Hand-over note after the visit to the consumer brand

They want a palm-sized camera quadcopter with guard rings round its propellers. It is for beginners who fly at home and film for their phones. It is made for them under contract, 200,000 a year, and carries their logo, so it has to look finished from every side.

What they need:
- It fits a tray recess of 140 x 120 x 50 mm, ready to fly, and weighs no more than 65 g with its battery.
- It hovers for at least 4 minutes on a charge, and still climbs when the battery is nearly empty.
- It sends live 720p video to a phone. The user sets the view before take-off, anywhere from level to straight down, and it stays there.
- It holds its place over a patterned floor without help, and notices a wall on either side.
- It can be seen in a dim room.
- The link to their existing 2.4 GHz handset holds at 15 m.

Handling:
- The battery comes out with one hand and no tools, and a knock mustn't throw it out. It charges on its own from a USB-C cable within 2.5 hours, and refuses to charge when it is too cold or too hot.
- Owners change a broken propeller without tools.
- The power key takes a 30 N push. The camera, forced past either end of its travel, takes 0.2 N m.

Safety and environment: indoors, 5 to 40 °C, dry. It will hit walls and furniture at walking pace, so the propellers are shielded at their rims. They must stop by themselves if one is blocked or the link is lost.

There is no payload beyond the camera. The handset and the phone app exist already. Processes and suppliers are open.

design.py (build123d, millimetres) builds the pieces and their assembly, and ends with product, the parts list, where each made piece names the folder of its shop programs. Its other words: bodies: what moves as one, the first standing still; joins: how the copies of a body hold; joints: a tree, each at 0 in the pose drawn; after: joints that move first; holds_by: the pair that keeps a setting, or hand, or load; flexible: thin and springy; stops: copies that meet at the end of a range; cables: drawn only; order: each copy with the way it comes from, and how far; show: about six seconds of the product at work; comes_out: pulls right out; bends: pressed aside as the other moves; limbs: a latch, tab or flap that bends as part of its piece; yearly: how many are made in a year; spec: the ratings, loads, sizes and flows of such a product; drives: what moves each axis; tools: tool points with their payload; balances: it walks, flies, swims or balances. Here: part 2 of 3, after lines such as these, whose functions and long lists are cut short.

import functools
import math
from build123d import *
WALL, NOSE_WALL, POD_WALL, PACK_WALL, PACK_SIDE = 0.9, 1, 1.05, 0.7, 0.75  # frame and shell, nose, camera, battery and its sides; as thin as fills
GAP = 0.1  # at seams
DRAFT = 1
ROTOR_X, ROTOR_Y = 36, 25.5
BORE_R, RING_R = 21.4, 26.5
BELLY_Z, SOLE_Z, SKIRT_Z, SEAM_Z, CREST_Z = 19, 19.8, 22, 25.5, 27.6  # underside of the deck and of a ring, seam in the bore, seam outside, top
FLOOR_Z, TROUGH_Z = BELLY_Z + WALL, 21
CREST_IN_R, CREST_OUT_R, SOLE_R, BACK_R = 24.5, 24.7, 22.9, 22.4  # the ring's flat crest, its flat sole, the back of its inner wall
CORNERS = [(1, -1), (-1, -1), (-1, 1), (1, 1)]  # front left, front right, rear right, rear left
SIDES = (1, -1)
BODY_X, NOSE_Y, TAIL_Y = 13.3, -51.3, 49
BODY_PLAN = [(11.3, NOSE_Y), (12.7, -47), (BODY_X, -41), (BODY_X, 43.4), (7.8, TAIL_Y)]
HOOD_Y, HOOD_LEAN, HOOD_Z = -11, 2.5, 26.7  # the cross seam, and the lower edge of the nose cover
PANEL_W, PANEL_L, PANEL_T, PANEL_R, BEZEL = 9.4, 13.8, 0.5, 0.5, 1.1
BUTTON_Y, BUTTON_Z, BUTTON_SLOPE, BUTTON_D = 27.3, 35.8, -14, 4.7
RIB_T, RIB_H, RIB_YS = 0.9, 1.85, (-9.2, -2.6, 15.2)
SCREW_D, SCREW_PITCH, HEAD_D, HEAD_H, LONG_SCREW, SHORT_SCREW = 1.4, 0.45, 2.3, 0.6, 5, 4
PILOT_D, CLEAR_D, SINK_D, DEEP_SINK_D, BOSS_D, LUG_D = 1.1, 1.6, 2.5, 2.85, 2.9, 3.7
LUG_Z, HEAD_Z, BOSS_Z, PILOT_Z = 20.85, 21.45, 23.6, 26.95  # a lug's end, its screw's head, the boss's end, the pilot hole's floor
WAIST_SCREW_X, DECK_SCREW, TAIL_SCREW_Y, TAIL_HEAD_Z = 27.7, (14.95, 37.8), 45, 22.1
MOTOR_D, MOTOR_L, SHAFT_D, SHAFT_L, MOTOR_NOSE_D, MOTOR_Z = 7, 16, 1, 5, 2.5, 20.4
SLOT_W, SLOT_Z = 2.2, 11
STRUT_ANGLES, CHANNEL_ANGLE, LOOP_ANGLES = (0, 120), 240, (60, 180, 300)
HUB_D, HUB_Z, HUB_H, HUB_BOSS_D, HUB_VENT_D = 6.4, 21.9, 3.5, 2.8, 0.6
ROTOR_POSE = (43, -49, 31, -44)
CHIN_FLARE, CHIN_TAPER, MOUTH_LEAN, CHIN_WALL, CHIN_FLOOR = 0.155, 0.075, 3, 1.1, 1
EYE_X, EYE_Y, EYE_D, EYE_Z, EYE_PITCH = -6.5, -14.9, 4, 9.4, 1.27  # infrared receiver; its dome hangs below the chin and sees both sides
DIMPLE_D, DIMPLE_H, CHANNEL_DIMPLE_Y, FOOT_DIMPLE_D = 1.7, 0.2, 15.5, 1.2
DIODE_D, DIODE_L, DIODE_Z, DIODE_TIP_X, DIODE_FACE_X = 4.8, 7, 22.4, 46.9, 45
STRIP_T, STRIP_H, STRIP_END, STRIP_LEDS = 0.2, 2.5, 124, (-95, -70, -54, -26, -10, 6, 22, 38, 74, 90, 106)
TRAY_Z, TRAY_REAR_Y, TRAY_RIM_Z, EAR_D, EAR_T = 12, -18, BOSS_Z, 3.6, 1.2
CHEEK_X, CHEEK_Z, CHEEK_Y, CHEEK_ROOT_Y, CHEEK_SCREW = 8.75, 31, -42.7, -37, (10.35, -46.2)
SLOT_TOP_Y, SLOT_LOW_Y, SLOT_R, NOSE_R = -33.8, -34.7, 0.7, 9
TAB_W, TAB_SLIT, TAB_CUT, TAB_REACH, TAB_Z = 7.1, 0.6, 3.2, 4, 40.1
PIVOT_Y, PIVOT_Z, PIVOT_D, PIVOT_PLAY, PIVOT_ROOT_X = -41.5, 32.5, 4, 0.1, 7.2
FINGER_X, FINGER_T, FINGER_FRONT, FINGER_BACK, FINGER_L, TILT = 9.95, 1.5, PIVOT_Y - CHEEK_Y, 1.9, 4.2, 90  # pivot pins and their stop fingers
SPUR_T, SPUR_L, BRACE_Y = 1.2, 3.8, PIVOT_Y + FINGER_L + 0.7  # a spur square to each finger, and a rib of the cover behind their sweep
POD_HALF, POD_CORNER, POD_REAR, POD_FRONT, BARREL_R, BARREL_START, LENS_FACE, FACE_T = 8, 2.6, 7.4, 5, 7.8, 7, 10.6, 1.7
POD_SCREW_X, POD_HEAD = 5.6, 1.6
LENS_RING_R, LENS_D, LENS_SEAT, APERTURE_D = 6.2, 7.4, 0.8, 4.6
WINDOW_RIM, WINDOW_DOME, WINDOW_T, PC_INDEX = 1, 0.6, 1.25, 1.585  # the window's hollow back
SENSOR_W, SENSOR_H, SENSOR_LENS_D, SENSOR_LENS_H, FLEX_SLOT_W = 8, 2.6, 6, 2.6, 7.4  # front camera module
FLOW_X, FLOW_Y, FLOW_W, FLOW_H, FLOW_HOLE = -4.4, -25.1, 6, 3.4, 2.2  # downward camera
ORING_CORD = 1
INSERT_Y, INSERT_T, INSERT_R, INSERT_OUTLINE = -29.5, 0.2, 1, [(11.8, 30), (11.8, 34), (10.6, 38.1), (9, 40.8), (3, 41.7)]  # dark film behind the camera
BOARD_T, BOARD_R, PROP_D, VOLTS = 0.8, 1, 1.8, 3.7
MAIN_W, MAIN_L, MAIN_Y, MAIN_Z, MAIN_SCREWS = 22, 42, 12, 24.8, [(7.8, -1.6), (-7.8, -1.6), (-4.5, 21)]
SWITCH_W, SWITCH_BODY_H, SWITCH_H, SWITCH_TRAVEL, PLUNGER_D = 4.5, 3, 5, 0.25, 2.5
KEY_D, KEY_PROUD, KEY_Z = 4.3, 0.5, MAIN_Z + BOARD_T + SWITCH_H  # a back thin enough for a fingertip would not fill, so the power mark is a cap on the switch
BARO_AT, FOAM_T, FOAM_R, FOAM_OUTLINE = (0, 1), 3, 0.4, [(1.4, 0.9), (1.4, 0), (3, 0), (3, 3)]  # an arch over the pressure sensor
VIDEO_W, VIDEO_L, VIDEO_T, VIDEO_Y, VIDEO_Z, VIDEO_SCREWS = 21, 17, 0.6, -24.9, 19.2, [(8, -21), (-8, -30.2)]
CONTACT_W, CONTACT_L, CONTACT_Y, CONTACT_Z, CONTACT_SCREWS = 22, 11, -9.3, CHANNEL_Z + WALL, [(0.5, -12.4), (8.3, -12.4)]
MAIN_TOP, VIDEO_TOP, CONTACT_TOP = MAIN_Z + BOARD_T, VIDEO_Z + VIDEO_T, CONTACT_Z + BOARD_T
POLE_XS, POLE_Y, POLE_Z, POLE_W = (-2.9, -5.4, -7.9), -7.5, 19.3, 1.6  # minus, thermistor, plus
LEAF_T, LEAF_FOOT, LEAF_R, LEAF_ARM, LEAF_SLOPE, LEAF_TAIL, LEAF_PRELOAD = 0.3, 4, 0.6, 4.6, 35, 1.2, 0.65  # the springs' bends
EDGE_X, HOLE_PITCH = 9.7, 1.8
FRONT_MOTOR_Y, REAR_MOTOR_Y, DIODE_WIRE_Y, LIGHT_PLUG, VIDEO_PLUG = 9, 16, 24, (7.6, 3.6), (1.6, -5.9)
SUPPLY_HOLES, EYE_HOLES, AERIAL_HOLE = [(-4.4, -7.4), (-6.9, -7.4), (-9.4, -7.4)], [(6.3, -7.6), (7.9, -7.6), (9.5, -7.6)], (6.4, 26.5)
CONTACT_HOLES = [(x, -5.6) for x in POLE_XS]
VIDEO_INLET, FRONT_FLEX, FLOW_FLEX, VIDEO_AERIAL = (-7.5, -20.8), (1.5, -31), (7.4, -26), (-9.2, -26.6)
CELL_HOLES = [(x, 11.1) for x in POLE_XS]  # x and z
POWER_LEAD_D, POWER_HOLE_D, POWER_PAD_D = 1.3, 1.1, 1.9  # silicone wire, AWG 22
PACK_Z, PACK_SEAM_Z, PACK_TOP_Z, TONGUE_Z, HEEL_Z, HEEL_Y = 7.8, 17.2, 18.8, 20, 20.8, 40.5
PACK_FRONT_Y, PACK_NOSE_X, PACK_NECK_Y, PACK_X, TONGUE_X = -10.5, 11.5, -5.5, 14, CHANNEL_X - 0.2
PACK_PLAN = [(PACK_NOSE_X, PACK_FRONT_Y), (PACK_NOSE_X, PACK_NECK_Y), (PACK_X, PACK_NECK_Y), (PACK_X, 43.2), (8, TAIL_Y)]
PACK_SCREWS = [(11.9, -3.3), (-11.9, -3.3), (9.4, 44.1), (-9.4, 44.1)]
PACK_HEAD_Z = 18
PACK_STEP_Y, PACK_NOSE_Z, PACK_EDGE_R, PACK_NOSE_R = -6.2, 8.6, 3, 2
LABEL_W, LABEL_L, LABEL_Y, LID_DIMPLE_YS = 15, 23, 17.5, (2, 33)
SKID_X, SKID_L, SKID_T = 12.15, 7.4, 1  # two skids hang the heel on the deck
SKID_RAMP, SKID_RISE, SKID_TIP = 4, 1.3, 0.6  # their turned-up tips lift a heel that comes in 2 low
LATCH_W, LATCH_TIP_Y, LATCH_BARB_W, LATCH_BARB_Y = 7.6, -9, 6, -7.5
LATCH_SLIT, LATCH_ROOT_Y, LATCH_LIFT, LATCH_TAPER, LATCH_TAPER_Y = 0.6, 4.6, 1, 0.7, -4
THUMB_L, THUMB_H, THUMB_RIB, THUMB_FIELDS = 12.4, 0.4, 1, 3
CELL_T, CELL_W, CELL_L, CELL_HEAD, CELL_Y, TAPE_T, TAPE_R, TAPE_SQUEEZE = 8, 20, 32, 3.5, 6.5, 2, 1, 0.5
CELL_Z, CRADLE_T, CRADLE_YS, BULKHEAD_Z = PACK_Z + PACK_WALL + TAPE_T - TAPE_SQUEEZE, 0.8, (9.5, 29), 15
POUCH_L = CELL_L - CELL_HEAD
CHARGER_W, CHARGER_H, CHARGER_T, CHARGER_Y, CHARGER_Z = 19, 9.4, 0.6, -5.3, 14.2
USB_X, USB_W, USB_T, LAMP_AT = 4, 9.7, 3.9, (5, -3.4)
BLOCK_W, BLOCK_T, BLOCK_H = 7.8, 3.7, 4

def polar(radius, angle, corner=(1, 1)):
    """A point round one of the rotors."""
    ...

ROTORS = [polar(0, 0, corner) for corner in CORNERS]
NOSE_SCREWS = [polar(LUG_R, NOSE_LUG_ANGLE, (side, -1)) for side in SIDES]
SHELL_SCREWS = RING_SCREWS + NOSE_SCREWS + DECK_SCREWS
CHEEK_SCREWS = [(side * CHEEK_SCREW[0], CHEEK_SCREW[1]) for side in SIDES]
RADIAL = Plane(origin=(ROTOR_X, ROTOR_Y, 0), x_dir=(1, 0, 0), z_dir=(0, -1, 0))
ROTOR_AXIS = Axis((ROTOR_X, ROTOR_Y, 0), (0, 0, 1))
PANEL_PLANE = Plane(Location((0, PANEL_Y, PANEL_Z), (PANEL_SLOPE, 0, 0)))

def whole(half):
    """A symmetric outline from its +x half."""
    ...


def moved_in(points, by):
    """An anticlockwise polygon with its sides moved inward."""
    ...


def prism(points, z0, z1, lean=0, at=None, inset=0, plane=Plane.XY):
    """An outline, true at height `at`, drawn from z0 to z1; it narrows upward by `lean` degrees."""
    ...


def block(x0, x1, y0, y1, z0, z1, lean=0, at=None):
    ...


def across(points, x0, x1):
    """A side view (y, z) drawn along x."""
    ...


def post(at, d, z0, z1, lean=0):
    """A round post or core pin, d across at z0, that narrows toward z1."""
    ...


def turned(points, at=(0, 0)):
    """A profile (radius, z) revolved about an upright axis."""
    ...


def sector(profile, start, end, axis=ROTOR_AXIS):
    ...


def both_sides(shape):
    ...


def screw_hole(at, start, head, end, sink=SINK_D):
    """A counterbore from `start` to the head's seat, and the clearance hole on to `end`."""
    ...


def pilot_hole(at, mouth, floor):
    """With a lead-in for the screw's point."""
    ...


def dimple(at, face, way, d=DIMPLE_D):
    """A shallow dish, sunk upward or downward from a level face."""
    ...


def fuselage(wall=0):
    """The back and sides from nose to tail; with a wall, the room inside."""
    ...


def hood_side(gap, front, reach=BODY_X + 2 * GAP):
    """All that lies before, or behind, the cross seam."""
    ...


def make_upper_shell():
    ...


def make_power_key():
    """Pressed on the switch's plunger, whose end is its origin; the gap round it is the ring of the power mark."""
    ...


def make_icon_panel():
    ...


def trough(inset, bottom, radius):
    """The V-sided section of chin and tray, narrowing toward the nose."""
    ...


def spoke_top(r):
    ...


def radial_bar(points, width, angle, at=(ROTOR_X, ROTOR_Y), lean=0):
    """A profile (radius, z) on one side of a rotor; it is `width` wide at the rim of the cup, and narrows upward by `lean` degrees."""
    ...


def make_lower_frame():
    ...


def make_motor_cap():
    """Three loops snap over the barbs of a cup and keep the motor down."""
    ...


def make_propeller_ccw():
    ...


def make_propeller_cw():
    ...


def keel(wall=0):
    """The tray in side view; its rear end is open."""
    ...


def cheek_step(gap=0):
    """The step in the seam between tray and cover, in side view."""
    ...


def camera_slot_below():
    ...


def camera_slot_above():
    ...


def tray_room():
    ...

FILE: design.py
def tray_holes():
    x, y = CHEEK_SCREW
    side_slots = both_sides(block(CHEEK_X - 1, x, y - 1.2, y + 1.2, TRAY_Z, CHEEK_Z - 1.5, 0.6, CHEEK_Z - 1.5) + block(CHEEK_X - 1, x, y - 0.7, y + 0.7, CHEEK_Z - 2, CHEEK_Z))  # open toward the camera
    return side_slots + [screw_hole(at, TRAY_Z, CHEEK_Z - 1.5, CHEEK_Z, DEEP_SINK_D) for at in CHEEK_SCREWS] + [post(at, CLEAR_D, TRAY_Z, BOSS_Z) for at in NOSE_SCREWS] + [post((FLOW_X, FLOW_Y), FLOW_HOLE, TRAY_Z + NOSE_WALL, TRAY_Z - 1, -20)]


def flow_nest():
    half = FLOW_W / 2 + GAP
    return block(FLOW_X - half, FLOW_X + half, FLOW_Y - half, FLOW_Y + half, TRAY_Z + NOSE_WALL, TRAY_Z + 4)


def make_nose_tray():
    cheek_plan = whole([*BODY_PLAN[:3], (BODY_X, CHEEK_ROOT_Y)])
    bevel = Face(Wire.make_polygon([(x, CHEEK_ROOT_Y + 1, z) for x, z in whole([(BODY_X - 3.6, BELLY_Z - 1.8), (BODY_X + 0.2, BELLY_Z + 3), (BODY_X + 0.2, 40)])]))
    cheek_front = Solid.extrude(bevel, (0, -16, 4))
    with BuildPart() as tray:
        add(trough(CHIN_WALL + GAP, TRAY_Z - 1, 0.3) - block(-20, 20, -60, CHEEK_Y - 5, TRAY_RIM_Z, 40))
        add(prism(cheek_plan, BELLY_Z - 2, CHEEK_Z + 1, -0.6, CHEEK_Z, GAP) & cheek_front)
        add(keel(), mode=Mode.INTERSECT)
        add([tray_room(), camera_slot_below()], mode=Mode.SUBTRACT)
        for x, y in NOSE_SCREWS:  # ears, clamped between frame and upper shell
            add(post((x, y), EAR_D, BOSS_Z - EAR_T, BOSS_Z) + block(x, x * 0.76, y - 0.9, y + 1.7, BOSS_Z - EAR_T, BOSS_Z))
        add([post(at, BOSS_D, VIDEO_Z, TRAY_Z, -DRAFT) & keel(0.4) for at in VIDEO_SCREWS])
        add(post(FRONT_FLEX, PROP_D, VIDEO_Z, TRAY_Z, -DRAFT) & keel(0.4))  # backs the board where the flex is pressed on
        fence = FLOW_W / 2 + GAP + NOSE_WALL
        add(block(FLOW_X - fence, FLOW_X + fence, FLOW_Y - fence, FLOW_Y + fence, TRAY_Z + 0.3, TRAY_Z + 1.7) & keel(0.4))
        add(flow_nest(), mode=Mode.SUBTRACT)
        add(tray_holes() + [pilot_hole(at, VIDEO_Z, VIDEO_Z - 4) for at in VIDEO_SCREWS], mode=Mode.SUBTRACT)
    return tray.part


def below_cover():
    return across([(-70, 10), (10, 10), (10, HOOD_Z), (CHEEK_ROOT_Y + 1, HOOD_Z), (CHEEK_ROOT_Y, TRAY_RIM_Z + GAP), *cheek_step(GAP)[::-1], (-70, CHEEK_Z + GAP)], -30, 30)


def pivot_notch():
    """With the saddles in the tray's fins this makes the camera's two bearings."""
    with BuildPart() as notch:
        with BuildSketch(Plane.YZ):
            with Locations((PIVOT_Y, PIVOT_Z)):
                Circle(PIVOT_D / 2 + PIVOT_PLAY)
                Rectangle(PIVOT_D + 2 * PIVOT_PLAY, 2, align=(Align.CENTER, Align.MAX))
        extrude(amount=FINGER_X + FINGER_T + 0.3, both=True)
    return notch.part


def make_nose_cover():
    with BuildPart() as cover:
        add(fuselage() & hood_side(-GAP / 2, True))
        with BuildSketch(Plane.YZ):  # the rounded tips of the cheeks
            with Locations((NOSE_Y - 0.2 + NOSE_R, PIVOT_Z + 0.5)):
                Rectangle(12, 12, align=(Align.MAX, Align.MIN))
                Circle(NOSE_R, mode=Mode.SUBTRACT)
        extrude(amount=20, both=True, mode=Mode.SUBTRACT)
        inner_walls = both_sides(block(CHEEK_X - 1, CHEEK_X + NOSE_WALL, -60, SLOT_TOP_Y - 0.1, CHEEK_Z + GAP, 50, -0.6))
        stops = both_sides(block(CHEEK_X, BODY_X, CHEEK_SCREW[1], PIVOT_Y - FINGER_BACK, PIVOT_Z + FINGER_BACK, 50, -0.6))  # the spurs meet these when the camera looks down
        braces = both_sides(block(CHEEK_X, BODY_X, BRACE_Y, BRACE_Y + NOSE_WALL, PIVOT_Z + FINGER_BACK, 50, -0.6))  # they back the inner walls against the friction rings
        tips = [block(-20, 20, -60, CHEEK_Y - 2.4, 20, 50, -0.6, CHEEK_Z), *[post(at, BOSS_D + 0.4, CHEEK_Z, 45, -0.6) for at in CHEEK_SCREWS]]
        guides = both_sides(across([(INSERT_Y + INSERT_T, 36), (INSERT_Y + INSERT_T + 1.1, 36), (INSERT_Y + INSERT_T + 1.2, 43), (INSERT_Y + INSERT_T, 43)], CHEEK_X, BODY_X))  # the insert sticks to these
        add(fuselage(NOSE_WALL) - inner_walls - stops - braces - tips - guides, mode=Mode.SUBTRACT)
        add([below_cover(), camera_slot_above(), pivot_notch()], mode=Mode.SUBTRACT)
        # the spring tab hooks behind a rib of the upper shell
        hook = RIB_YS[0] + RIB_T / 2 + GAP
        add(across([(HOOD_Y - 1, TAB_Z - NOSE_WALL), (HOOD_Y + TAB_REACH - 0.5, TAB_Z - NOSE_WALL), (HOOD_Y + TAB_REACH - 0.5, TAB_Z - 0.1), (hook + 0.3, TAB_Z + 0.6), (hook, TAB_Z + 0.6), (hook, TAB_Z),
                    (HOOD_Y + 0.35, TAB_Z), (HOOD_Y + 0.35, TAB_Z + 1.5), (HOOD_Y - 1.6, TAB_Z + 1.5)], -TAB_W / 2 + 0.1, TAB_W / 2 - 0.1))
        with BuildSketch(Plane.XY.offset(TAB_Z - 1)):
            with Locations((0, HOOD_Y)), GridLocations(TAB_W + TAB_SLIT, 0, 2, 1):
                SlotOverall(2 * TAB_CUT, TAB_SLIT, rotation=90)
        extrude(amount=6, mode=Mode.SUBTRACT)
        add([post(at, BOSS_D, CHEEK_Z, CHEEK_Z + 1) for at in CHEEK_SCREWS])  # the screws clamp through these pads
        add([pilot_hole(at, CHEEK_Z, CHEEK_Z + 4.2) for at in CHEEK_SCREWS], mode=Mode.SUBTRACT)
    return cover.part


def make_nose_insert():
    with BuildPart() as insert:
        with BuildSketch() as outline:
            Polygon(*whole(INSERT_OUTLINE), align=None)
            fillet(outline.vertices(), INSERT_R)
        extrude(amount=INSERT_T)
    return insert.part


# The camera's pieces lie with +z along the line of sight and their origin on the pivot.
POD_PLAN = whole([(POD_HALF - POD_CORNER, -POD_HALF), (POD_HALF, POD_CORNER - POD_HALF), (POD_HALF, POD_HALF - POD_CORNER), (POD_HALF - POD_CORNER, POD_HALF)])
POD_SCREWS = [(side * POD_SCREW_X, 0) for side in SIDES]
SENSOR_Z = LENS_FACE - FACE_T - SENSOR_LENS_H - SENSOR_H


def octagon(*levels):
    return Solid.make_loft([Wire.make_polygon([(*p, z) for p in moved_in(POD_PLAN, inset)]) for z, inset in levels], ruled=True)


def pin_seats():
    """The front half closes over the roots of the pivot pins."""
    return both_sides(Solid.make_cylinder(PIVOT_D / 2 + 0.05, 2, Plane.YZ.offset(PIVOT_ROOT_X - 0.05)))


def make_camera_front():
    inside = LENS_FACE - FACE_T
    with BuildPart() as front:
        add(octagon((0, 0), (POD_FRONT, 0.1), (BARREL_START, 2)))
        add(turned([(0, POD_FRONT - 1), (BARREL_R, POD_FRONT - 1), (BARREL_R - 0.08, LENS_FACE - 0.6), (BARREL_R - 0.5, LENS_FACE), (0, LENS_FACE)]))
        add(octagon((0, POD_WALL), (POD_FRONT - 0.4, POD_WALL + 0.1), (BARREL_START - 0.6, POD_WALL + 1.9)), mode=Mode.SUBTRACT)
        add(post((0, 0), 2 * (BARREL_R - POD_WALL), 1, inside, DRAFT), mode=Mode.SUBTRACT)
        add([post(at, BOSS_D, 0, inside + 0.2, -0.5) + block(math.copysign(SENSOR_W / 2 + 0.12, at[0]), at[0] * 1.32, -1.2, 1.2, 0, inside + 0.2, -0.5) for at in POD_SCREWS])  # their flats key the module
        add(both_sides(block(PIVOT_ROOT_X - POD_WALL, PIVOT_ROOT_X - 0.15, -2.9, 2.9, 0, inside + 0.2, -0.5)))
        add(pin_seats(), mode=Mode.SUBTRACT)
        add(post((0, 0), SENSOR_LENS_D + 2 * POD_WALL, inside - 1.5, inside + 0.2))  # the module's lens is glued into this seat
        add(turned([(0, inside - 1.5), (SENSOR_LENS_D / 2 + 0.4, inside - 1.5), (SENSOR_LENS_D / 2 + 0.05, inside - 1.1), (SENSOR_LENS_D / 2 + 0.05, inside), (APERTURE_D / 2, inside),
                    (APERTURE_D / 2, LENS_FACE - LENS_SEAT), (LENS_D / 2 + 0.05, LENS_FACE - LENS_SEAT), (LENS_D / 2 + 0.05, LENS_FACE), (0, LENS_FACE)]), mode=Mode.SUBTRACT)
        with BuildSketch(Plane.XY.offset(LENS_FACE)):
            Circle(LENS_RING_R + 0.53)
            Circle(LENS_RING_R - 0.53, mode=Mode.SUBTRACT)
        extrude(amount=-LENS_SEAT, mode=Mode.SUBTRACT)
        add([pilot_hole(at, 0, 4) for at in POD_SCREWS], mode=Mode.SUBTRACT)
    return front.part


def make_camera_back():
    with BuildPart() as back:
        add(octagon((0, 0), (1.1 - POD_REAR, 0.1), (-POD_REAR, 1)))
        add(octagon((0, POD_WALL), (1.5 - POD_REAR, POD_WALL + 0.1), (POD_WALL - POD_REAR, POD_WALL + 0.6)), mode=Mode.SUBTRACT)
        add([post(at, SINK_D + 2 * NOSE_WALL, 0, 0.5 - POD_REAR, -0.6) & octagon((0, 0.2), (1.1 - POD_REAR, 0.3), (-POD_REAR, 1.2)) for at in POD_SCREWS])
        with BuildSketch(Plane.YZ.offset(PIVOT_ROOT_X)):
            Circle(PIVOT_D / 2)
        pin = extrude(amount=FINGER_X + FINGER_T - PIVOT_ROOT_X, mode=Mode.PRIVATE)
        finger = block(FINGER_X, FINGER_X + FINGER_T, -FINGER_L, 0, -FINGER_BACK, FINGER_FRONT)  # stops it level, on the tray
        spur = block(FINGER_X, FINGER_X + SPUR_T, -FINGER_FRONT, FINGER_BACK, -SPUR_L, 0, -0.6, 0)  # stops it looking down; it pushes along the cover, which spares the spring tab
        add(both_sides(pin + finger + spur))
        add([screw_hole(at, -POD_REAR, -POD_HEAD, 0) for at in POD_SCREWS], mode=Mode.SUBTRACT)
        add(block(-FLEX_SLOT_W / 2, FLEX_SLOT_W / 2, -6, -4.6, -POD_REAR, 1.6 - POD_REAR), mode=Mode.SUBTRACT)  # way out for the flex
    return back.part


def make_lens_ring():
    with BuildPart() as ring:  # ABS fills no thinner: 0.95 wide behind its bevels
        add(turned([(LENS_RING_R + side * r, z) for side in SIDES for r, z in ((0.475, 0), (0.475, LENS_SEAT), (0.25, LENS_SEAT + 0.3))[::side]]))
    return ring.part


def make_lens_window():
    """A dome without optical power: its hollow back undoes what its front bends, so the camera keeps its focus."""
    crown, hollow = WINDOW_RIM + WINDOW_DOME, WINDOW_RIM + WINDOW_DOME - WINDOW_T
    front_r = ((LENS_D / 2) ** 2 + WINDOW_DOME**2) / (2 * WINDOW_DOME)
    back_r = front_r - WINDOW_T * (PC_INDEX - 1) / PC_INDEX
    clear = math.sqrt(hollow * (2 * back_r - hollow))  # outside this it is flat, for the glue
    with BuildPart() as window:
        with BuildSketch(Plane.XZ):
            with BuildLine():
                Line((0, crown), (0, hollow))
                TangentArc((0, hollow), (clear, 0), tangent=(1, 0))
                Polyline((clear, 0), (LENS_D / 2, 0), (LENS_D / 2, WINDOW_RIM))
                TangentArc((0, crown), (LENS_D / 2, WINDOW_RIM), tangent=(1, 0))
            make_face()
        revolve(axis=Axis.Z)
    return window.part


# ---------------------------------------------------------------- battery

def pack_body(*levels, radius=0.9):
    faces = [Face(Wire.make_polygon([(*p, z) for p in moved_in(whole(PACK_PLAN), inset)])) for z, inset in levels]
    return Solid.make_loft([face.fillet_2d(radius, face.vertices()).outer_wire() for face in faces], ruled=True)


def pack_belly(inset=0):
    """The battery's underside with its rounded edges, stepped up under the nose."""
    runs = []
    for half, low, radius, start in ((PACK_X, PACK_Z, PACK_EDGE_R, PACK_STEP_Y + inset), (PACK_NOSE_X, PACK_NOSE_Z, PACK_NOSE_R, PACK_FRONT_Y - 1)):
        section = Face(Wire.make_polygon([(x, start, z) for x, z in whole([(half + 0.02 - inset, z) for z in (low + inset, HEEL_Z)])]))
        runs.append(Solid.extrude(section.fillet_2d(radius - 0.7 * inset, section.vertices().sort_by(Axis.Z)[:2]), (0, 65, 0)))
    return runs[0] + runs[1]


def tub_room():
    floor, (corner_x, corner_y), wall_y = PACK_Z + PACK_WALL, PACK_SCREWS[0], CELL_Y - GAP - CRADLE_T
    with BuildPart() as room:
        add(pack_body((floor - 0.2, PACK_SIDE + 0.7), (floor + 0.4, PACK_SIDE + 0.12), (PACK_SEAM_Z, PACK_SIDE), radius=0.4) & pack_belly(PACK_WALL))
        add(both_sides(block(corner_x - BOSS_D / 2, PACK_X, PACK_NECK_Y, corner_y + BOSS_D / 2, PACK_Z, PACK_SEAM_Z, 0.6, PACK_SEAM_Z)), mode=Mode.SUBTRACT)
        add([post(at, BOSS_D, PACK_SEAM_Z, PACK_Z, -0.6) for at in PACK_SCREWS[2:]], mode=Mode.SUBTRACT)
        add(both_sides(Pos(*PACK_SCREWS[2]) * Rot(0, 0, 45) * block(0, 2.4, -1.2, 1.2, PACK_Z, PACK_SEAM_Z, 0.6, PACK_SEAM_Z)), mode=Mode.SUBTRACT)  # tied to the wall
        add(both_sides(block(CHARGER_W / 2 - 0.6, PACK_NOSE_X, CHARGER_Y - PACK_WALL, CHARGER_Y + CHARGER_T + PACK_WALL, PACK_Z, floor + 2.8)), mode=Mode.SUBTRACT)  # slots of the charging board
        add(block(-CHARGER_W / 2 - GAP, CHARGER_W / 2 + GAP, CHARGER_Y - GAP, CHARGER_Y + CHARGER_T + GAP, CHARGER_Z - CHARGER_H / 2, PACK_SEAM_Z))
        # a braced bulkhead takes the cell's folded end in a crash, and ribs cradle its sides and rear shoulder
        bulkhead = block(-CELL_W / 2, CELL_W / 2, wall_y, wall_y + CRADLE_T, PACK_Z, BULKHEAD_Z, 0.5, CELL_Z + 3)
        braces = both_sides(across([(wall_y - 4.5, PACK_Z), (wall_y + 0.3, PACK_Z), (wall_y + 0.3, BULKHEAD_Z - 0.5), (wall_y, BULKHEAD_Z - 0.5)], -20, 20) & block(5.6, 5.6 + CRADLE_T, -5, 10, PACK_Z, BULKHEAD_Z, 0.5, CELL_Z + 2))
        ribs = [rib for y, inner in ((wall_y, CELL_W / 2 - 1), *((y, CELL_W / 2 + GAP) for y in CRADLE_YS)) for rib in both_sides(block(inner, PACK_X, y, y + CRADLE_T + 0.1, PACK_Z, CELL_Z + 2.6, 0.6, floor))]
        add([bulkhead, *braces, *ribs, block(-6, 6, CELL_Y + POUCH_L + GAP, CELL_Y + POUCH_L + GAP + CRADLE_T, PACK_Z, CELL_Z + 0.9)], mode=Mode.SUBTRACT)
    return room.part


def make_battery_tub():
    """A thumb on the ribbed pad lifts the barb off the chin's sill."""
    half, field, floor, root = LATCH_W / 2, (THUMB_L - THUMB_RIB) / THUMB_FIELDS, PACK_Z + PACK_WALL, CELL_Y - CRADLE_T / 2
    with BuildPart() as case:
        add(pack_body((PACK_Z - 0.2, 1.1), (PACK_Z + 0.8, 0.12), (PACK_SEAM_Z, 0)) & pack_belly())
        add(across([(PACK_FRONT_Y, PACK_NOSE_Z), (PACK_FRONT_Y + 0.5, PACK_NOSE_Z), (PACK_FRONT_Y, PACK_NOSE_Z + 0.5)], -PACK_X, PACK_X), mode=Mode.SUBTRACT)  # lead-in
        add(tub_room(), mode=Mode.SUBTRACT)
        with BuildSketch(Plane.XY.offset(PACK_Z)) as pad:
            with Locations((0, PACK_STEP_Y)):
                Rectangle(LATCH_W, THUMB_L, align=(Align.CENTER, Align.MIN))
            fillet(pad.vertices().group_by(Axis.Y)[-1], 1.5)
        extrude(amount=-THUMB_H)
        with BuildSketch(Plane.XY.offset(PACK_Z - THUMB_H)):
            with Locations((0, PACK_STEP_Y + THUMB_L / 2)), GridLocations(0, field, 1, THUMB_FIELDS):
                RectangleRounded(LATCH_W - 2 * THUMB_RIB, field - THUMB_RIB, 0.6)
        extrude(amount=0.2, mode=Mode.SUBTRACT)
        add(across([(LATCH_TAPER_Y, floor), (root, floor), (root, floor + LATCH_TAPER)], -half, half))  # the tongue thickens toward the bulkhead
        add(across([(LATCH_TIP_Y, PACK_NOSE_Z), (LATCH_BARB_Y - 0.1, PACK_Z), (LATCH_BARB_Y, PACK_Z), (LATCH_BARB_Y, PACK_NOSE_Z)], -LATCH_BARB_W / 2, LATCH_BARB_W / 2))
        with BuildSketch(Plane.XY.offset(PACK_Z - 1)):
            Polygon(*whole([(half, LATCH_TIP_Y), (half, LATCH_ROOT_Y), (half + LATCH_SLIT, LATCH_ROOT_Y), (half + LATCH_SLIT, LATCH_TIP_Y - LATCH_SLIT)])[::-1], align=None)
        extrude(amount=3, mode=Mode.SUBTRACT)
        add([pilot_hole(at, PACK_SEAM_Z, PACK_HEAD_Z - LONG_SCREW - 0.6) for at in PACK_SCREWS], mode=Mode.SUBTRACT)
    return case.part


def lid_hollow():
    with BuildPart() as hollow:
        add(pack_body((PACK_SEAM_Z, PACK_WALL), (HEEL_Z - PACK_WALL, PACK_WALL + 0.06), radius=0.4))
        add(block(-20, 20, -20, HEEL_Y + PACK_WALL, TONGUE_Z - PACK_WALL, 25), mode=Mode.SUBTRACT)
        add(both_sides(block(TONGUE_X - PACK_WALL, 20, -20, HEEL_Y + PACK_WALL, PACK_TOP_Z - PACK_WALL, 25)), mode=Mode.SUBTRACT)
    return hollow.part


def skid_line(lift):
    """The underside of a skid from its tip to the heel, as (y, z)."""
    return [(HEEL_Y - SKID_L, TONGUE_Z + SKID_RISE + lift * SKID_TIP), (HEEL_Y - SKID_L + SKID_RAMP, TONGUE_Z + lift * SKID_T), (HEEL_Y, TONGUE_Z + lift * SKID_T)]


def skid_shafts():
    """The mould's steel reaches the underside of each skid through these."""
    (tip, z), *rest = skid_line(0.5)
    return both_sides(across([(tip - 0.1, PACK_SEAM_Z), (tip - 0.1, z), *rest, (HEEL_Y, PACK_SEAM_Z)], TONGUE_X, SKID_X + 0.1))


def lid_openings():
    with BuildPart() as openings:
        with BuildSketch(Plane.XY.offset(PACK_TOP_Z)):
            with Locations((0, LABEL_Y)):
                RectangleRounded(LABEL_W, LABEL_L, 1)
            with Locations((USB_X, CHARGER_Y - 1.65)):  # round a USB-C receptacle, 8.94 x 3.26
                RectangleRounded(USB_W, USB_T, 1.1)
            with Locations(LAMP_AT):
                Circle(0.6)
        extrude(amount=3)
        add(block(POLE_XS[1] - BLOCK_W / 2 - 0.2, POLE_XS[1] + BLOCK_W / 2 + 0.2, PACK_FRONT_Y - 1, CHARGER_Y, POLE_Z - 1, 22))
    return openings.part


def make_battery_lid():
    under, over = skid_line(0), [(HEEL_Y + PACK_WALL, TONGUE_Z), (HEEL_Y + PACK_WALL, HEEL_Z), *skid_line(1)[::-1]]
    with BuildPart() as lid:
        add(pack_body((PACK_SEAM_Z, 0), (HEEL_Z, 0.06)))
        add(block(-20, 20, -20, HEEL_Y, TONGUE_Z, 25), mode=Mode.SUBTRACT)
        add(both_sides(block(TONGUE_X, 20, -20, HEEL_Y, PACK_TOP_Z, 25)), mode=Mode.SUBTRACT)  # leaves the tongue that runs in the channel
        add([lid_hollow(), *skid_shafts(), lid_openings()], mode=Mode.SUBTRACT)
        add(both_sides(across(under + over, TONGUE_X, SKID_X) + across([(HEEL_Y - SKID_L, TONGUE_Z), *over], TONGUE_X - PACK_WALL, TONGUE_X)))  # the skids, each on a web
        add([dimple((0, y), TONGUE_Z - PACK_WALL, -1, DIMPLE_D + 1) for y in LID_DIMPLE_YS])
        add([dimple((0, y), TONGUE_Z, -1) for y in LID_DIMPLE_YS], mode=Mode.SUBTRACT)
        add([post(at, LUG_D, PACK_SEAM_Z, PACK_TOP_Z - 0.1) for at in PACK_SCREWS[:2]] + [post(at, SINK_D + 2 * PACK_WALL + 0.1, PACK_SEAM_Z, HEEL_Z - 0.2) for at in PACK_SCREWS[2:]])
        add(both_sides(block(PACK_X - 2 * PACK_SIDE - GAP, PACK_X - PACK_SIDE - GAP, 14, 24, PACK_SEAM_Z - 0.8, PACK_TOP_Z - 0.5) + block(PACK_X - PACK_WALL - 0.3, PACK_X - 0.5, 14, 24, PACK_SEAM_Z, PACK_TOP_Z - 0.5)))  # lips
        add(both_sides(block(LABEL_W / 2, LABEL_W / 2 + CRADLE_T, CELL_Y + POUCH_L / 2 - 6, CELL_Y + POUCH_L / 2 + 6, CELL_Z + CELL_T, TONGUE_Z - 0.3)))  # these press the cell on its pad
        add(block(-4, 4, CELL_Y + POUCH_L + GAP, CELL_Y + POUCH_L + GAP + CRADLE_T, CELL_Z + CELL_T - 0.9, TONGUE_Z - 0.3))  # behind the cell's shoulder
        add([screw_hole(at, HEEL_Z, PACK_HEAD_Z, PACK_SEAM_Z) for at in PACK_SCREWS], mode=Mode.SUBTRACT)
    return lid.part


def make_cell():
    with BuildPart() as cell:
        Box(CELL_W, POUCH_L, CELL_T, align=(Align.CENTER, Align.MIN, Align.MIN))
        fillet(cell.edges().filter_by(Axis.Y), 1.8)
        with Locations((0, POUCH_L, 1)):
            Box(CELL_W - 2, CELL_HEAD, CELL_T - 2, align=(Align.CENTER, Align.MIN, Align.MIN))  # tabs, protection board and thermistor under tape, at the end that a crash unloads
    return cell.part


def make_cell_pad():
    with BuildPart() as pad:
        with BuildSketch():
            RectangleRounded(CELL_W - 6, CELL_L - 14, TAPE_R)
        extrude(amount=TAPE_T)
    return pad.part

def make_pole_block():
    with BuildPart() as housing:
        add(across([(0, 0), (0, BLOCK_H), (0.6 - BLOCK_T, BLOCK_H), (-BLOCK_T, BLOCK_H - 0.6), (-BLOCK_T, 0)], -BLOCK_W / 2, BLOCK_W / 2))
        add([make_pole().translate((x - POLE_XS[1], 0, 0)) for x in POLE_XS], mode=Mode.SUBTRACT)
    return housing.part


def make_pole():
    with BuildPart() as pole:
        add(across([(0, 1), (0, BLOCK_H), (0.6 - BLOCK_T, BLOCK_H), (-BLOCK_T, BLOCK_H - 0.6), (-0.3, BLOCK_H - 0.6), (-0.3, 1.3), (-2, 1.3), (-2, 1)], -POLE_W / 2 - 0.1, POLE_W / 2 + 0.1))
    return pole.part


LEAF_BEND, LEAF_SIN, LEAF_COS = LEAF_R + LEAF_T / 2, math.sin(math.radians(LEAF_SLOPE)), math.cos(math.radians(LEAF_SLOPE))
LEAF_RAMP = (CONTACT_Z - POLE_Z + LEAF_PRELOAD - LEAF_T - 2 * LEAF_BEND * (2 - LEAF_COS)) / LEAF_SIN
LEAF_Y = POLE_Y - 2 * LEAF_BEND * LEAF_SIN - LEAF_RAMP * LEAF_COS - LEAF_ARM + LEAF_FOOT


def make_contact_spring():
    """Its foot is soldered under the contact board; folded back, its knee presses on one pole of the battery with about 1.4 N."""
    with BuildPart() as leaf:
        with BuildSketch(Plane.YZ):
            with BuildLine():
                foot = Line((0, -LEAF_T / 2), (-LEAF_FOOT, -LEAF_T / 2))
                fold = JernArc(foot @ 1, foot % 1, LEAF_BEND, 180)
                arm = PolarLine(fold @ 1, LEAF_ARM, 0)
                wrist = JernArc(arm @ 1, arm % 1, LEAF_BEND, -LEAF_SLOPE)
                ramp = PolarLine(wrist @ 1, LEAF_RAMP, -LEAF_SLOPE)
                knee = JernArc(ramp @ 1, ramp % 1, LEAF_BEND, 2 * LEAF_SLOPE)
                PolarLine(knee @ 1, LEAF_TAIL, LEAF_SLOPE)
            trace(line_width=LEAF_T)
        extrude(amount=POLE_W / 2, both=True)
    return leaf.part


# ---------------------------------------------------------------- boards and bought parts

def bare_board(width, length, middle=0, screws=(), thickness=BOARD_T):
    with BuildPart() as board:
        with BuildSketch():
            RectangleRounded(width, length, BOARD_R)
            for x, y in screws:
                with Locations((x, y - middle)):
                    Circle(CLEAR_D / 2, mode=Mode.SUBTRACT)
        extrude(amount=thickness)
    return board.part


def make_main_board():
    return bare_board(MAIN_W, MAIN_L, MAIN_Y, MAIN_SCREWS)


def make_video_board():
    return bare_board(VIDEO_W, VIDEO_L, VIDEO_Y, VIDEO_SCREWS, VIDEO_T)


def make_contact_board():
    return bare_board(CONTACT_W, CONTACT_L, CONTACT_Y, CONTACT_SCREWS)


def make_charging_board():
    return bare_board(CHARGER_W, CHARGER_H, thickness=CHARGER_T)


def make_sensor_foam():
    with BuildPart() as foam:
        with BuildSketch() as outline:
            Polygon(*whole(FOAM_OUTLINE), align=None)
            fillet(outline.vertices(), FOAM_R)
        extrude(amount=FOAM_T)
    return foam.part


def make_screw(length):
    with BuildPart() as screw:
        add(turned([(0, -length), (0.3, -length), (SCREW_D / 2, 0.6 - length), (SCREW_D / 2, 0), (HEAD_D / 2, 0), (HEAD_D / 2, HEAD_H - 0.3), (HEAD_D / 2 - 0.35, HEAD_H), (0, HEAD_H)]))
        with Locations((0, 0, HEAD_H)):  # cross recess PH00
            Box(1.4, 0.35, 0.9, mode=Mode.SUBTRACT)
            Box(0.35, 1.4, 0.9, mode=Mode.SUBTRACT)
    return screw.part


def make_motor_can():
    with BuildPart() as can:
        Cylinder(MOTOR_D / 2, MOTOR_L, align=(Align.CENTER, Align.CENTER, Align.MAX))
        fillet(can.edges().group_by(Axis.Z)[-1], 0.4)
        with Locations((0, 0, 0.2)):
            Cylinder(MOTOR_NOSE_D / 2, 0.6)  # front sleeve bearing
        with Locations((0, 0, -MOTOR_L)):
            Cylinder(MOTOR_D / 2 - 0.5, 0.8, mode=Mode.SUBTRACT)  # the brush cap lies inside the rim
        with Locations((0, 0, 0.5)):
            Hole(SHAFT_D / 2 + 0.03, MOTOR_L - 1.5)
    return can.part


def make_motor_shaft():
    with BuildPart() as shaft:
        with Locations((0, 0, SHAFT_L)):
            Cylinder(SHAFT_D / 2, SHAFT_L + MOTOR_L - 3, align=(Align.CENTER, Align.CENTER, Align.MAX))
        chamfer(shaft.edges().group_by(Axis.Z)[-1], 0.1)
    return shaft.part


def make_diode(d, length, flange=0, legs=2, pitch=2):
    """A leaded diode or receiver, its back on z = 0."""
    with BuildPart() as diode:
        Cylinder(d / 2, length - d / 2, align=(Align.CENTER, Align.CENTER, Align.MIN))
        with Locations((0, 0, length - d / 2)):
            Sphere(d / 2, arc_size1=0, align=(Align.CENTER, Align.CENTER, Align.MIN))
        if flange:
            Cylinder(d / 2 + 0.4, flange, align=(Align.CENTER, Align.CENTER, Align.MIN))
        with GridLocations(0, pitch, 1, legs):
            Box(0.45, 0.45, 3, align=(Align.CENTER, Align.CENTER, Align.MAX))
    return diode.part


def make_light_strip():
    """Stuck to the backs of two inner walls, with a loop round the waist screw; the thin, lightly tinted rings glow with it."""
    middle = BACK_R + STRIP_T / 2
    turn = math.degrees(math.atan2(-ROTOR_Y, WAIST_SCREW_X - ROTOR_X))
    back = [(BACK_R, TROUGH_Z), (BACK_R, SKIRT_Z - GAP), (BACK_R + 0.25, TROUGH_Z + STRIP_H)]
    section = RADIAL * Wire.make_polygon([*back, *[(r + STRIP_T, z) for r, z in reversed(back)]])
    lamp = [(middle, SKIRT_Z), (middle + 0.7, SKIRT_Z), (middle + 0.85, SKIRT_Z + 1.1), (middle + 0.17, SKIRT_Z + 1.1)]
    with BuildPart() as strip:
        arc = sector(section, turn, STRIP_END) + [radial_bar(lamp, 2, angle) for angle in STRIP_LEDS]
        add([arc, arc.mirror(Plane.XZ)])
        add(sector(section.rotate(ROTOR_AXIS, turn), 0, -2 * turn, Axis((WAIST_SCREW_X, 0, 0), (0, 0, 1))))
    return strip.part


def make_camera_module(width, height, lens_d, lens_h):
    with BuildPart() as module:
        Box(width, width, height, align=(Align.CENTER, Align.CENTER, Align.MIN))
        Cylinder(lens_d / 2, height + lens_h, align=(Align.CENTER, Align.CENTER, Align.MIN))
        with Locations((0, 0, height + lens_h - 0.25)):
            Cone(lens_d / 8, lens_d / 4, 0.5, mode=Mode.SUBTRACT)
    return module.part


def make_switch_body():
    with BuildPart() as body:
        Box(SWITCH_W, SWITCH_W, SWITCH_BODY_H, align=(Align.CENTER, Align.CENTER, Align.MIN))
        with GridLocations(SWITCH_W + 0.8, 3, 2, 2):
            Box(1.2, 0.7, 0.25, align=(Align.CENTER, Align.CENTER, Align.MIN))
        with Locations((0, 0, SWITCH_BODY_H)):
            Hole(PLUNGER_D / 2 + 0.05, 1.2 + SWITCH_TRAVEL)
    return body.part


def make_switch_button():
    with BuildPart() as button:
        with Locations((0, 0, SWITCH_H)):
            Cylinder(PLUNGER_D / 2, SWITCH_H - SWITCH_BODY_H + 1.2, align=(Align.CENTER, Align.CENTER, Align.MAX))
    return button.part


def make_friction_ring():
    with BuildPart() as ring:
        Torus(PIVOT_D / 2 + ORING_CORD / 2, ORING_CORD / 2)
    return ring.part


UP, DOWN = (180, 0, 0), (0, 0, 0)  # the way a screw points
POD = Location((0, PIVOT_Y, PIVOT_Z), (90, 0, 0))
POLE_BLOCK = (CHARGER_Y, POLE_Z - BLOCK_H)

if __name__ == "__main__":
    cap, can, shaft, clockwise, anticlockwise = make_motor_cap(), make_motor_can(), make_motor_shaft(), make_propeller_cw(), make_propeller_ccw()
    long_screw, short_screw, strip, diode = make_screw(LONG_SCREW), make_screw(SHORT_SCREW), make_light_strip(), make_diode(DIODE_D, DIODE_L)
    leaf, pole, friction_ring = make_contact_spring(), make_pole(), make_friction_ring()
    assembly = Compound(children=[
        Location() * make_lower_frame(),  # Lower frame-1
        Location() * make_upper_shell(),  # Upper shell-1
        Location(PANEL_PLANE.offset(0.1 - PANEL_T)) * make_icon_panel(),  # Icon panel-1
        *[Location((*at, MOTOR_Z)) * can for at in ROTORS],  # Motor can
        *[Location((*at, MOTOR_Z)) * shaft for at in ROTORS],  # Motor shaft
        *[Location((x, y, 0), (0, 0, 180 * (x < 0))) * cap for x, y in ROTORS],  # Motor cap
        *[Location((*ROTORS[k], HUB_Z), (0, 0, ROTOR_POSE[k])) * clockwise for k in (0, 2)],  # Propeller A
        *[Location((*ROTORS[k], HUB_Z), (0, 0, ROTOR_POSE[k])) * anticlockwise for k in (1, 3)],  # Propeller B
        *[Location((0, 0, 0), (0, 0, turn)) * strip for turn in (0, 180)],  # Light strip
        *[Location((side * (DIODE_TIP_X - DIODE_L), 0, DIODE_Z), (0, side * 90, 0)) * diode for side in SIDES],  # Infrared diode
        Location((EYE_X, EYE_Y, EYE_Z + 1), UP) * make_diode(EYE_D, 5.2, 1, 3, EYE_PITCH),  # Infrared receiver-1
        Location((0, MAIN_Y, MAIN_Z)) * make_main_board(),  # Main board-1
        Location((0, BUTTON_Y, MAIN_TOP)) * make_switch_body(),  # Power switch-1
        Location((0, BUTTON_Y, MAIN_TOP)) * make_switch_button(),  # Power switch button-1
        Location((0, BUTTON_Y, KEY_Z)) * make_power_key(),  # Power key-1
        Location((BARO_AT[0], BARO_AT[1] + FOAM_T / 2, MAIN_TOP), (90, 0, 0)) * make_sensor_foam(),  # Sensor foam-1
        Location((0, CONTACT_Y, CONTACT_Z)) * make_contact_board(),  # Contact board-1
        *[Location((x, LEAF_Y, CONTACT_Z)) * leaf for x in POLE_XS],  # Contact spring
        Location() * make_nose_tray(),  # Nose tray-1
        Location() * make_nose_cover(),  # Nose cover-1
        Location((0, INSERT_Y + INSERT_T, 0), (90, 0, 0)) * make_nose_insert(),  # Nose insert-1
        Location((0, VIDEO_Y, VIDEO_Z)) * make_video_board(),  # Video board-1
        Location((FLOW_X, FLOW_Y, TRAY_Z + NOSE_WALL + FLOW_H), UP) * make_camera_module(FLOW_W, FLOW_H, FLOW_HOLE - 0.2, 0.6),  # Downward camera-1
        POD * make_camera_front(),  # Camera front-1
        POD * make_camera_back(),  # Camera back-1
        POD * Location((0, 0, SENSOR_Z)) * make_camera_module(SENSOR_W, SENSOR_H, SENSOR_LENS_D, SENSOR_LENS_H),  # Front camera-1
        POD * Location((0, 0, LENS_FACE - LENS_SEAT)) * make_lens_ring(),  # Lens ring-1
        POD * Location((0, 0, LENS_FACE - LENS_SEAT)) * make_lens_window(),  # Lens window-1
        *[POD * Location((side * (POD_HALF + CHEEK_X) / 2, 0, 0), (0, 90, 0)) * friction_ring for side in SIDES],  # Friction ring
        Location() * make_battery_tub(),  # Battery tub-1
        Location() * make_battery_lid(),  # Battery lid-1
        Location((0, CELL_Y + POUCH_L / 2, PACK_Z + PACK_WALL)) * make_cell_pad(),  # Cell pad-1
        Location((0, CELL_Y, CELL_Z)) * make_cell(),  # Cell-1
        Location((0, CHARGER_Y + CHARGER_T, CHARGER_Z), (90, 0, 0)) * make_charging_board(),  # Charging board-1
        Location((POLE_XS[1], *POLE_BLOCK)) * make_pole_block(),  # Pole block-1
        *[Location((x, *POLE_BLOCK)) * pole for x in POLE_XS],  # Pole
        *[Location((*at, HEAD_Z), UP) * long_screw for at in SHELL_SCREWS],  # Shell screw
        Location((0, TAIL_SCREW_Y, TAIL_HEAD_Z), UP) * long_screw,  # Shell screw
        *[Location((*at, CHEEK_Z - 1.5), UP) * long_screw for at in CHEEK_SCREWS],  # Case screw
        *[POD * Location((*at, -POD_HEAD), UP) * long_screw for at in POD_SCREWS],  # Case screw
        *[Location((*at, PACK_HEAD_Z), DOWN) * long_screw for at in PACK_SCREWS],  # Case screw
        *[Location((*at, z), DOWN) * short_screw for z, screws in ((CONTACT_TOP, CONTACT_SCREWS), (MAIN_TOP, MAIN_SCREWS), (VIDEO_TOP, VIDEO_SCREWS)) for at in screws],  # Board screw
    ])


def copies(name, first, last):
    return [f"{name}-{k}" for k in range(first, last + 1)]


def moulded(folder, finish, material="ABS"):
    return {"folder": folder, "material": material, "finish": finish}


def tapper(length):
    return {"bought": f"thread-forming screw for plastics 1.4 x {length}, low pan head 2.3 x 0.6, cross recess PH00", "material": "steel", "finish": "nickel", "grams": 0.013 + 0.009 * length,
            "threads": [{"male": True, "d": SCREW_D, "pitch": -SCREW_PITCH, "from": [0, 0, 0], "to": [0, 0, -length]}]}


GREY, BLACK = "#c9cbcd plastic", "#1c1c1e plastic"
MOTOR = "coreless motor 7 x 16, shaft 1, 3.7 V, 60000 rpm, 0.55 ohm"
SWITCH, POLES = "tactile switch 4.5 x 4.5 x 5, surface mount, 3.2 N", "battery contact block, 3 poles, pitch 2.5, 10 A"
ROTOR_NAMES = ["front left rotor", "front right rotor", "rear right rotor", "rear left rotor"]
PROPELLERS = ["Propeller A-1", "Propeller B-1", "Propeller A-2", "Propeller B-2"]
SPINS = (-1, 1, -1, 1)  # seen from above, A turns clockwise
ABOVE, BELOW, AHEAD, BEHIND = [0, 0, 1], [0, 0, -1], [0, -1, 0], [0, 1, 0]
RED, BLUE, WHITE, YELLOW, INK, AMBER = (f"{colour} plastic" for colour in ("#d0281e", "#1f5fd0", "#f0f0f0", "#e8c21a", "#151515", "#c9852a"))
PLUG_H, FLAT_PLUG_Z, FLEX_PLUG_H = 4.25, 1.5, 1.1


def lead(d, finish, leaves, points, arrives, body="airframe", carried=0):
    """A smooth run through its points, the first `carried` of which move with the camera."""
    ways = [leaves, *((Vector(b) - Vector(a)).normalized() + (Vector(c) - Vector(b)).normalized() for a, b, c in zip(points, points[1:], points[2:])), arrives]
    return {"d": d, "finish": finish, "through": [["camera" if k < carried else body, list(p), list(Vector(way).normalized())] for k, (p, way) in enumerate(zip(points, ways))]}


def motor_lead(corner, pole, finish):
    """From the brush cap up the cup's slot, along the wide spoke, and into the board from below."""
    (side, end), seat = corner, MOTOR_Z - MOTOR_L
    rows = [(0.9, seat + 0.4), (2.5, seat - 0.55), (4.05, seat + 0.9), (4.05, SLOT_Z), *((r, spoke_top(r) - 1.55) for r in (5.6, 13, BORE_R)), (BACK_R + 2.2, SKIRT_Z)]
    spoke = [(*polar(r, CHANNEL_ANGLE + end * pole * math.degrees(0.26 / r), corner), z) for r, z in rows]
    y, z = (REAR_MOTOR_Y, SKIRT_Z - 0.2) if end > 0 else (FRONT_MOTOR_Y, SKIRT_Z + 0.5)
    along = -end * pole * HOLE_PITCH / 2
    deck = [(20.5, 3 * end + along / 3, z + 0.3), (15, y - 5.5 + along / 2, z), (EDGE_X + 1.5, y - 1.2 + along, z + 0.2), (EDGE_X, y + along, MAIN_Z)]
    return lead(0.5, finish, Vector(spoke[1]) - Vector(spoke[0]) - Vector(0, 0, 0.8), spoke + [(side * x, y, z) for x, y, z in deck], ABOVE)


def diode_lead(side, pole, finish):
    y = DIODE_WIRE_Y + pole * HOLE_PITCH / 2
    points = [(DIODE_TIP_X - DIODE_L - 3, pole, DIODE_Z), (32.5, 1.3 * pole, 24), (WAIST_SCREW_X, 2.3 * pole, 25.4), (21, 2 + pole, 26.2), (14.5, 10 + pole, 27.6), (10.6 + 0.3 * pole, y - 5.5, 28.4), (EDGE_X, y - 1.3, 27.8), (EDGE_X, y, MAIN_TOP)]
    return lead(0.5, finish, [-side, 0, 0], [(side * x, y, z) for x, y, z in points], BELOW)


def light_lead(side, pole, finish):
    """Strip and socket are both turned round on the other side, so plus lies ahead on the left and behind on the right."""
    shift = -side * pole / 2
    points = [(WAIST_SCREW_X - 4.4, shift, TROUGH_Z + 2), (17, 1.8 + shift, 25.2), (LIGHT_PLUG[0] + 2.6, LIGHT_PLUG[1] + shift, MAIN_TOP + FLAT_PLUG_Z)]
    return lead(0.5, finish, [-side, 0, 0], [(side * x, y, z) for x, y, z in points], [-side, 0, 0])


def supply_lead(start, end, d, finish):
    """Round the front edge of the main board."""
    x = (start[0] + end[0]) / 2
    return lead(d, finish, [0, -1, 0.9], [(*start, CONTACT_TOP), (start[0], -9.5, 23.4), (x, -13.8, 27.2), (end[0], -10.6, 30.4), (end[0], end[1] - 0.1, 27.4), (*end, MAIN_TOP)], BELOW)


def video_lead(shift, finish):
    """Its loop under the back lets the top half lie beside the frame while it is plugged."""
    (x0, y0), (x1, y1) = VIDEO_PLUG, VIDEO_INLET
    loop = [(x0 + shift, y, z) for y, z in ((y0, MAIN_TOP + PLUG_H), (y0 + 3, 32.6), (8, 32.4), (11.5, 34.6), (8, 36.8), (y0, 37))]
    return lead(0.6, finish, ABOVE, [*loop, (x1 + 4 + 0.7 * shift, y1 + 3.5 - 0.7 * shift, 34.5), (x1, y1 - shift, 28), (x1, y1 - shift, VIDEO_TOP + PLUG_H)], BELOW)


def cell_lead(row, hole, d, finish):
    """Round the cell's right side, and past the bulkhead to the charging board."""
    x, z, rear = -CELL_W / 2 - 1.3, CELL_Z + 4.5 + 1.1 * row, CELL_Y + CELL_L
    points = [(-3.5, rear, z), (-7.4, rear + 3, z), (x, rear - 1, z), (x, CELL_Y + POUCH_L / 2, z), (x, CELL_Y - 1, z), (hole[0] - 0.5 - row, 0.6, (z + hole[1]) / 2 + 0.6), (hole[0], CHARGER_Y + CHARGER_T, hole[1])]
    return lead(d, finish, BEHIND, points, AHEAD, "battery")


def eye_lead(pole, end, finish):
    gap = (VIDEO_Y + VIDEO_L / 2 + CONTACT_Y - CONTACT_L / 2) / 2
    return lead(0.5, finish, ABOVE, [(EYE_X, EYE_Y + EYE_PITCH * pole, EYE_Z + 4), (-2, gap + 0.4 * pole, 16.6 - 0.5 * pole), (end[0] - 2.5, gap, 19.4), (end[0], gap + 1.2, 24.5), (end[0], end[1] - 2.2, 28), (*end, MAIN_TOP)], BELOW)


def camera_flex():
    """Its loop behind the camera pays out as that tilts."""
    inside = [tuple((POD * Location(p)).position) for p in ((0, -SENSOR_W / 2 + 0.5, SENSOR_Z), (0, -5.2, -2), (0, -5.3, -POD_REAR))]
    x, y = FRONT_FLEX
    return lead(0.2, INK, BEHIND, [*inside, (0, -32.6, 29.5), (0, -31.5, 35), (0, -30.2, 32), (x, -30, 26), (x, y + 4, VIDEO_TOP + 2.6), (x, y + 1.4, VIDEO_TOP + FLEX_PLUG_H)], AHEAD, carried=3)


def flow_flex():
    """Out from under the video board and round its edge, to be pressed on from above."""
    (x, y), edge, back = FLOW_FLEX, VIDEO_W / 2, TRAY_Z + NOSE_WALL + FLOW_H
    return lead(0.2, AMBER, [1, 0, 0], [(FLOW_X, FLOW_Y, back), (3, y, back + 0.2), (edge - 0.8, y, VIDEO_Z - 1.6), (edge + 0.9, y, VIDEO_TOP - 0.3), (edge - 0.4, y, VIDEO_TOP + FLEX_PLUG_H), (x + 1.4, y, VIDEO_TOP + FLEX_PLUG_H)], [-1, 0, 0])


# Rails. Battery, 3.7 V and 10 A from the cell's protection board: cell leads, pole block, contact springs, supply leads, main board; 7.8 A in a full climb.
#   The controller reads the whole current on a 3 milliohm shunt, ramps the motors up, and holds the sum under 8 A.
#   2.8 V, 30 mA, from the main board's regulator, down to a cell of 2.9 V: controller, inertial and pressure sensors, radio. Switched off, all of it takes about 20 uA.
#   3.3 V, 250 mA, from the video board's step-up converter and regulator: Wi-Fi chip, and through two more regulators 2.8 V and 1.2 V for the cameras.
#   5 V, 0.27 A, from the USB-C socket: the charger in the battery, which works only while the cell's thermistor reads 0 to 45 C.
# Motors: one 5.7 A MOSFET each, with flyback diode and gate pull-down, over two leads; 1.8 A at full throttle, 5.7 A stalled. They have no brake or encoder.
# Ring lights: one small MOSFET, over two leads each. Side diodes: a MOSFET and two leads each; left and right send 38 kHz bursts of 50 mA in turn.
# Infrared receiver: filters and demodulates the echo, which belongs to the side that is sending; an input of the controller, over three leads.
# Cell thermistor: an input of the controller, over the yellow leads. Cameras: the video board, over their flexes; it has four leads to the main board.
# Stop: the handset's stop key, a lost link, the power key, or 2 A more than the throttle explains for 0.2 s (a jammed rotor) make the controller drop all four gates.
CABLES = [
    *[motor_lead(corner, pole, finish) for corner, spin in zip(CORNERS, SPINS) for pole, finish in zip(SIDES, (RED, BLUE) if spin < 0 else (WHITE, INK))],
    *[diode_lead(side, pole, finish) for side in SIDES for pole, finish in zip(SIDES, (RED, WHITE))],
    *[light_lead(side, pole, finish) for side in SIDES for pole, finish in zip(SIDES, (RED, INK))],
    *[supply_lead(*run) for run in zip(CONTACT_HOLES, SUPPLY_HOLES, (POWER_LEAD_D, 0.8, POWER_LEAD_D), (INK, YELLOW, RED))],
    *[video_lead(k - 1.5, finish) for k, finish in enumerate((RED, INK, BLUE, WHITE))],
    *[eye_lead(*run) for run in zip((1, 0, -1), EYE_HOLES, (BLUE, INK, RED))],
    camera_flex(),
    flow_flex(),
    lead(0.5, WHITE, ABOVE, [(*AERIAL_HOLE, MAIN_TOP), (6.4, 23.5, 30.5), (6, 12, 33), (6, -1, 34)], AHEAD),  # radio aerial, a quarter wave
    lead(0.5, WHITE, ABOVE, [(*VIDEO_AERIAL, VIDEO_TOP), (-9.8, -26.3, 30), (-9.2, -22, 36.8), (-8.6, -13, 37.6)], BEHIND),  # Wi-Fi aerial
    *[cell_lead(*run) for run in zip((1, 0, -1), CELL_HOLES, (POWER_LEAD_D, 0.6, POWER_LEAD_D), (INK, YELLOW, RED))],
]

product = {
    "name": "Mini ring-guard camera quadcopter",
    "yearly": 200000,
    "balances": True,
    "pieces": {
        "Lower frame": moulded("lower_frame", GREY),
        "Upper shell": moulded("upper_shell", GREY),
        "Power key": moulded("power_key", GREY),
        "Nose tray": moulded("nose_tray", GREY),
        "Nose cover": moulded("nose_cover", GREY),
        "Nose insert": {"folder": "nose_insert", "material": "PC", "finish": "#101012 plastic"},
        "Motor cap": moulded("motor_cap", GREY, "PP"),
        "Propeller A": moulded("propeller_a", BLACK, "PP"),
        "Propeller B": moulded("propeller_b", BLACK, "PP"),
        "Camera front": moulded("camera_front", "#2a2a2c plastic"),
        "Camera back": moulded("camera_back", "#2a2a2c plastic"),
        "Lens ring": moulded("lens_ring", "chrome"),
        "Lens window": moulded("lens_window", "clear", "PC"),
        "Battery tub": moulded("battery_tub", GREY, "PP"),
        "Battery lid": moulded("battery_lid", GREY, "PP"),
        "Icon panel": {"folder": "icon_panel", "material": "PC", "finish": "#0c0c0e plastic"},
        "Sensor foam": {"folder": "sensor_foam", "material": "foam", "finish": "black foam"},
        "Cell pad": {"folder": "cell_pad", "material": "foam", "finish": "black foam"},
        "Contact spring": {"folder": "contact_spring", "material": "phosphor bronze", "finish": "gold", "flexible": True},
        "Main board": {"folder": "main_board", "material": "FR4", "finish": "green"},
        "Video board": {"folder": "video_board", "material": "FR4", "finish": "black"},
        "Contact board": {"folder": "contact_board", "material": "FR4", "finish": "black"},
        "Charging board": {"folder": "charging_board", "material": "FR4", "finish": "green"},
        "Motor can": {"bought": MOTOR, "material": "steel, nickel plated", "finish": "nickel", "grams": 2.5},
        "Motor shaft": {"bought": MOTOR, "material": "stainless steel", "finish": "steel", "grams": 0.15},
        "Light strip": {"bought": "self-adhesive flexible LED strip 2.5 wide, 22 blue LEDs with resistors, 3.7 V 0.3 W", "material": "polyimide", "finish": "#d9922e plastic", "grams": 0.3, "flexible": True},
        "Infrared diode": {"bought": "infrared LED 4.8 x 7 without flange, 940 nm, 0.07 W", "material": "epoxy", "finish": "black plastic", "grams": 0.18},
        "Infrared receiver": {"bought": "infrared receiver with amplifier and 38 kHz demodulator, 4 mm dome with flange, 3 leads, 940 nm, 2.5 to 5.5 V", "material": "epoxy", "finish": "black plastic", "grams": 0.08},
        "Power switch": {"bought": SWITCH, "material": "PA66 and steel", "finish": "steel", "grams": 0.1},
        "Power switch button": {"bought": SWITCH, "material": "PA66", "finish": "black plastic", "grams": 0.02},
        "Front camera": {"bought": "camera module OV2640 for 720p, 8 x 8, fixed focus, with flex and 20-pin plug, 3.3 V 0.2 W", "material": "LCP and glass", "finish": "#27323a plastic", "grams": 0.35},
        "Downward camera": {"bought": "serial camera module VGA for optical flow, 6 x 6, with flex and 8-pin plug, 3.3 V 0.1 W", "material": "LCP and glass", "finish": "black plastic", "grams": 0.15},
        "Friction ring": {"bought": "O-ring 4 x 1, silicone 50 Shore A", "material": "silicone", "finish": "black rubber", "grams": 0.015},
        "Cell": {"bought": "lithium polymer pouch cell 802030, 3.7 V, 400 mAh, 25 C, with protection board and NTC thermistor", "material": "cell in aluminium foil", "finish": "aluminium", "grams": 8.6},
        "Pole block": {"bought": POLES, "material": "PA66", "finish": "black plastic", "grams": 0.12},
        "Pole": {"bought": POLES, "material": "brass", "finish": "nickel", "grams": 0.02},
        "Shell screw": tapper(LONG_SCREW),
        "Case screw": tapper(LONG_SCREW),
        "Board screw": tapper(SHORT_SCREW),
    },
    "bodies": {
        "airframe": ["Lower frame-1"],
        **{name: [f"Motor shaft-{k + 1}", PROPELLERS[k]] for k, name in enumerate(ROTOR_NAMES)},
        "camera": ["Camera front-1", "Camera back-1", "Front camera-1", "Lens ring-1", "Lens window-1", *copies("Friction ring", 1, 2), *copies("Case screw", 3, 4)],
        "switch button": ["Power switch button-1", "Power key-1"],
        "battery": ["Battery tub-1", "Battery lid-1", "Cell pad-1", "Cell-1", "Charging board-1", "Pole block-1", *copies("Pole", 1, 3), *copies("Case screw", 5, 8)],
    },
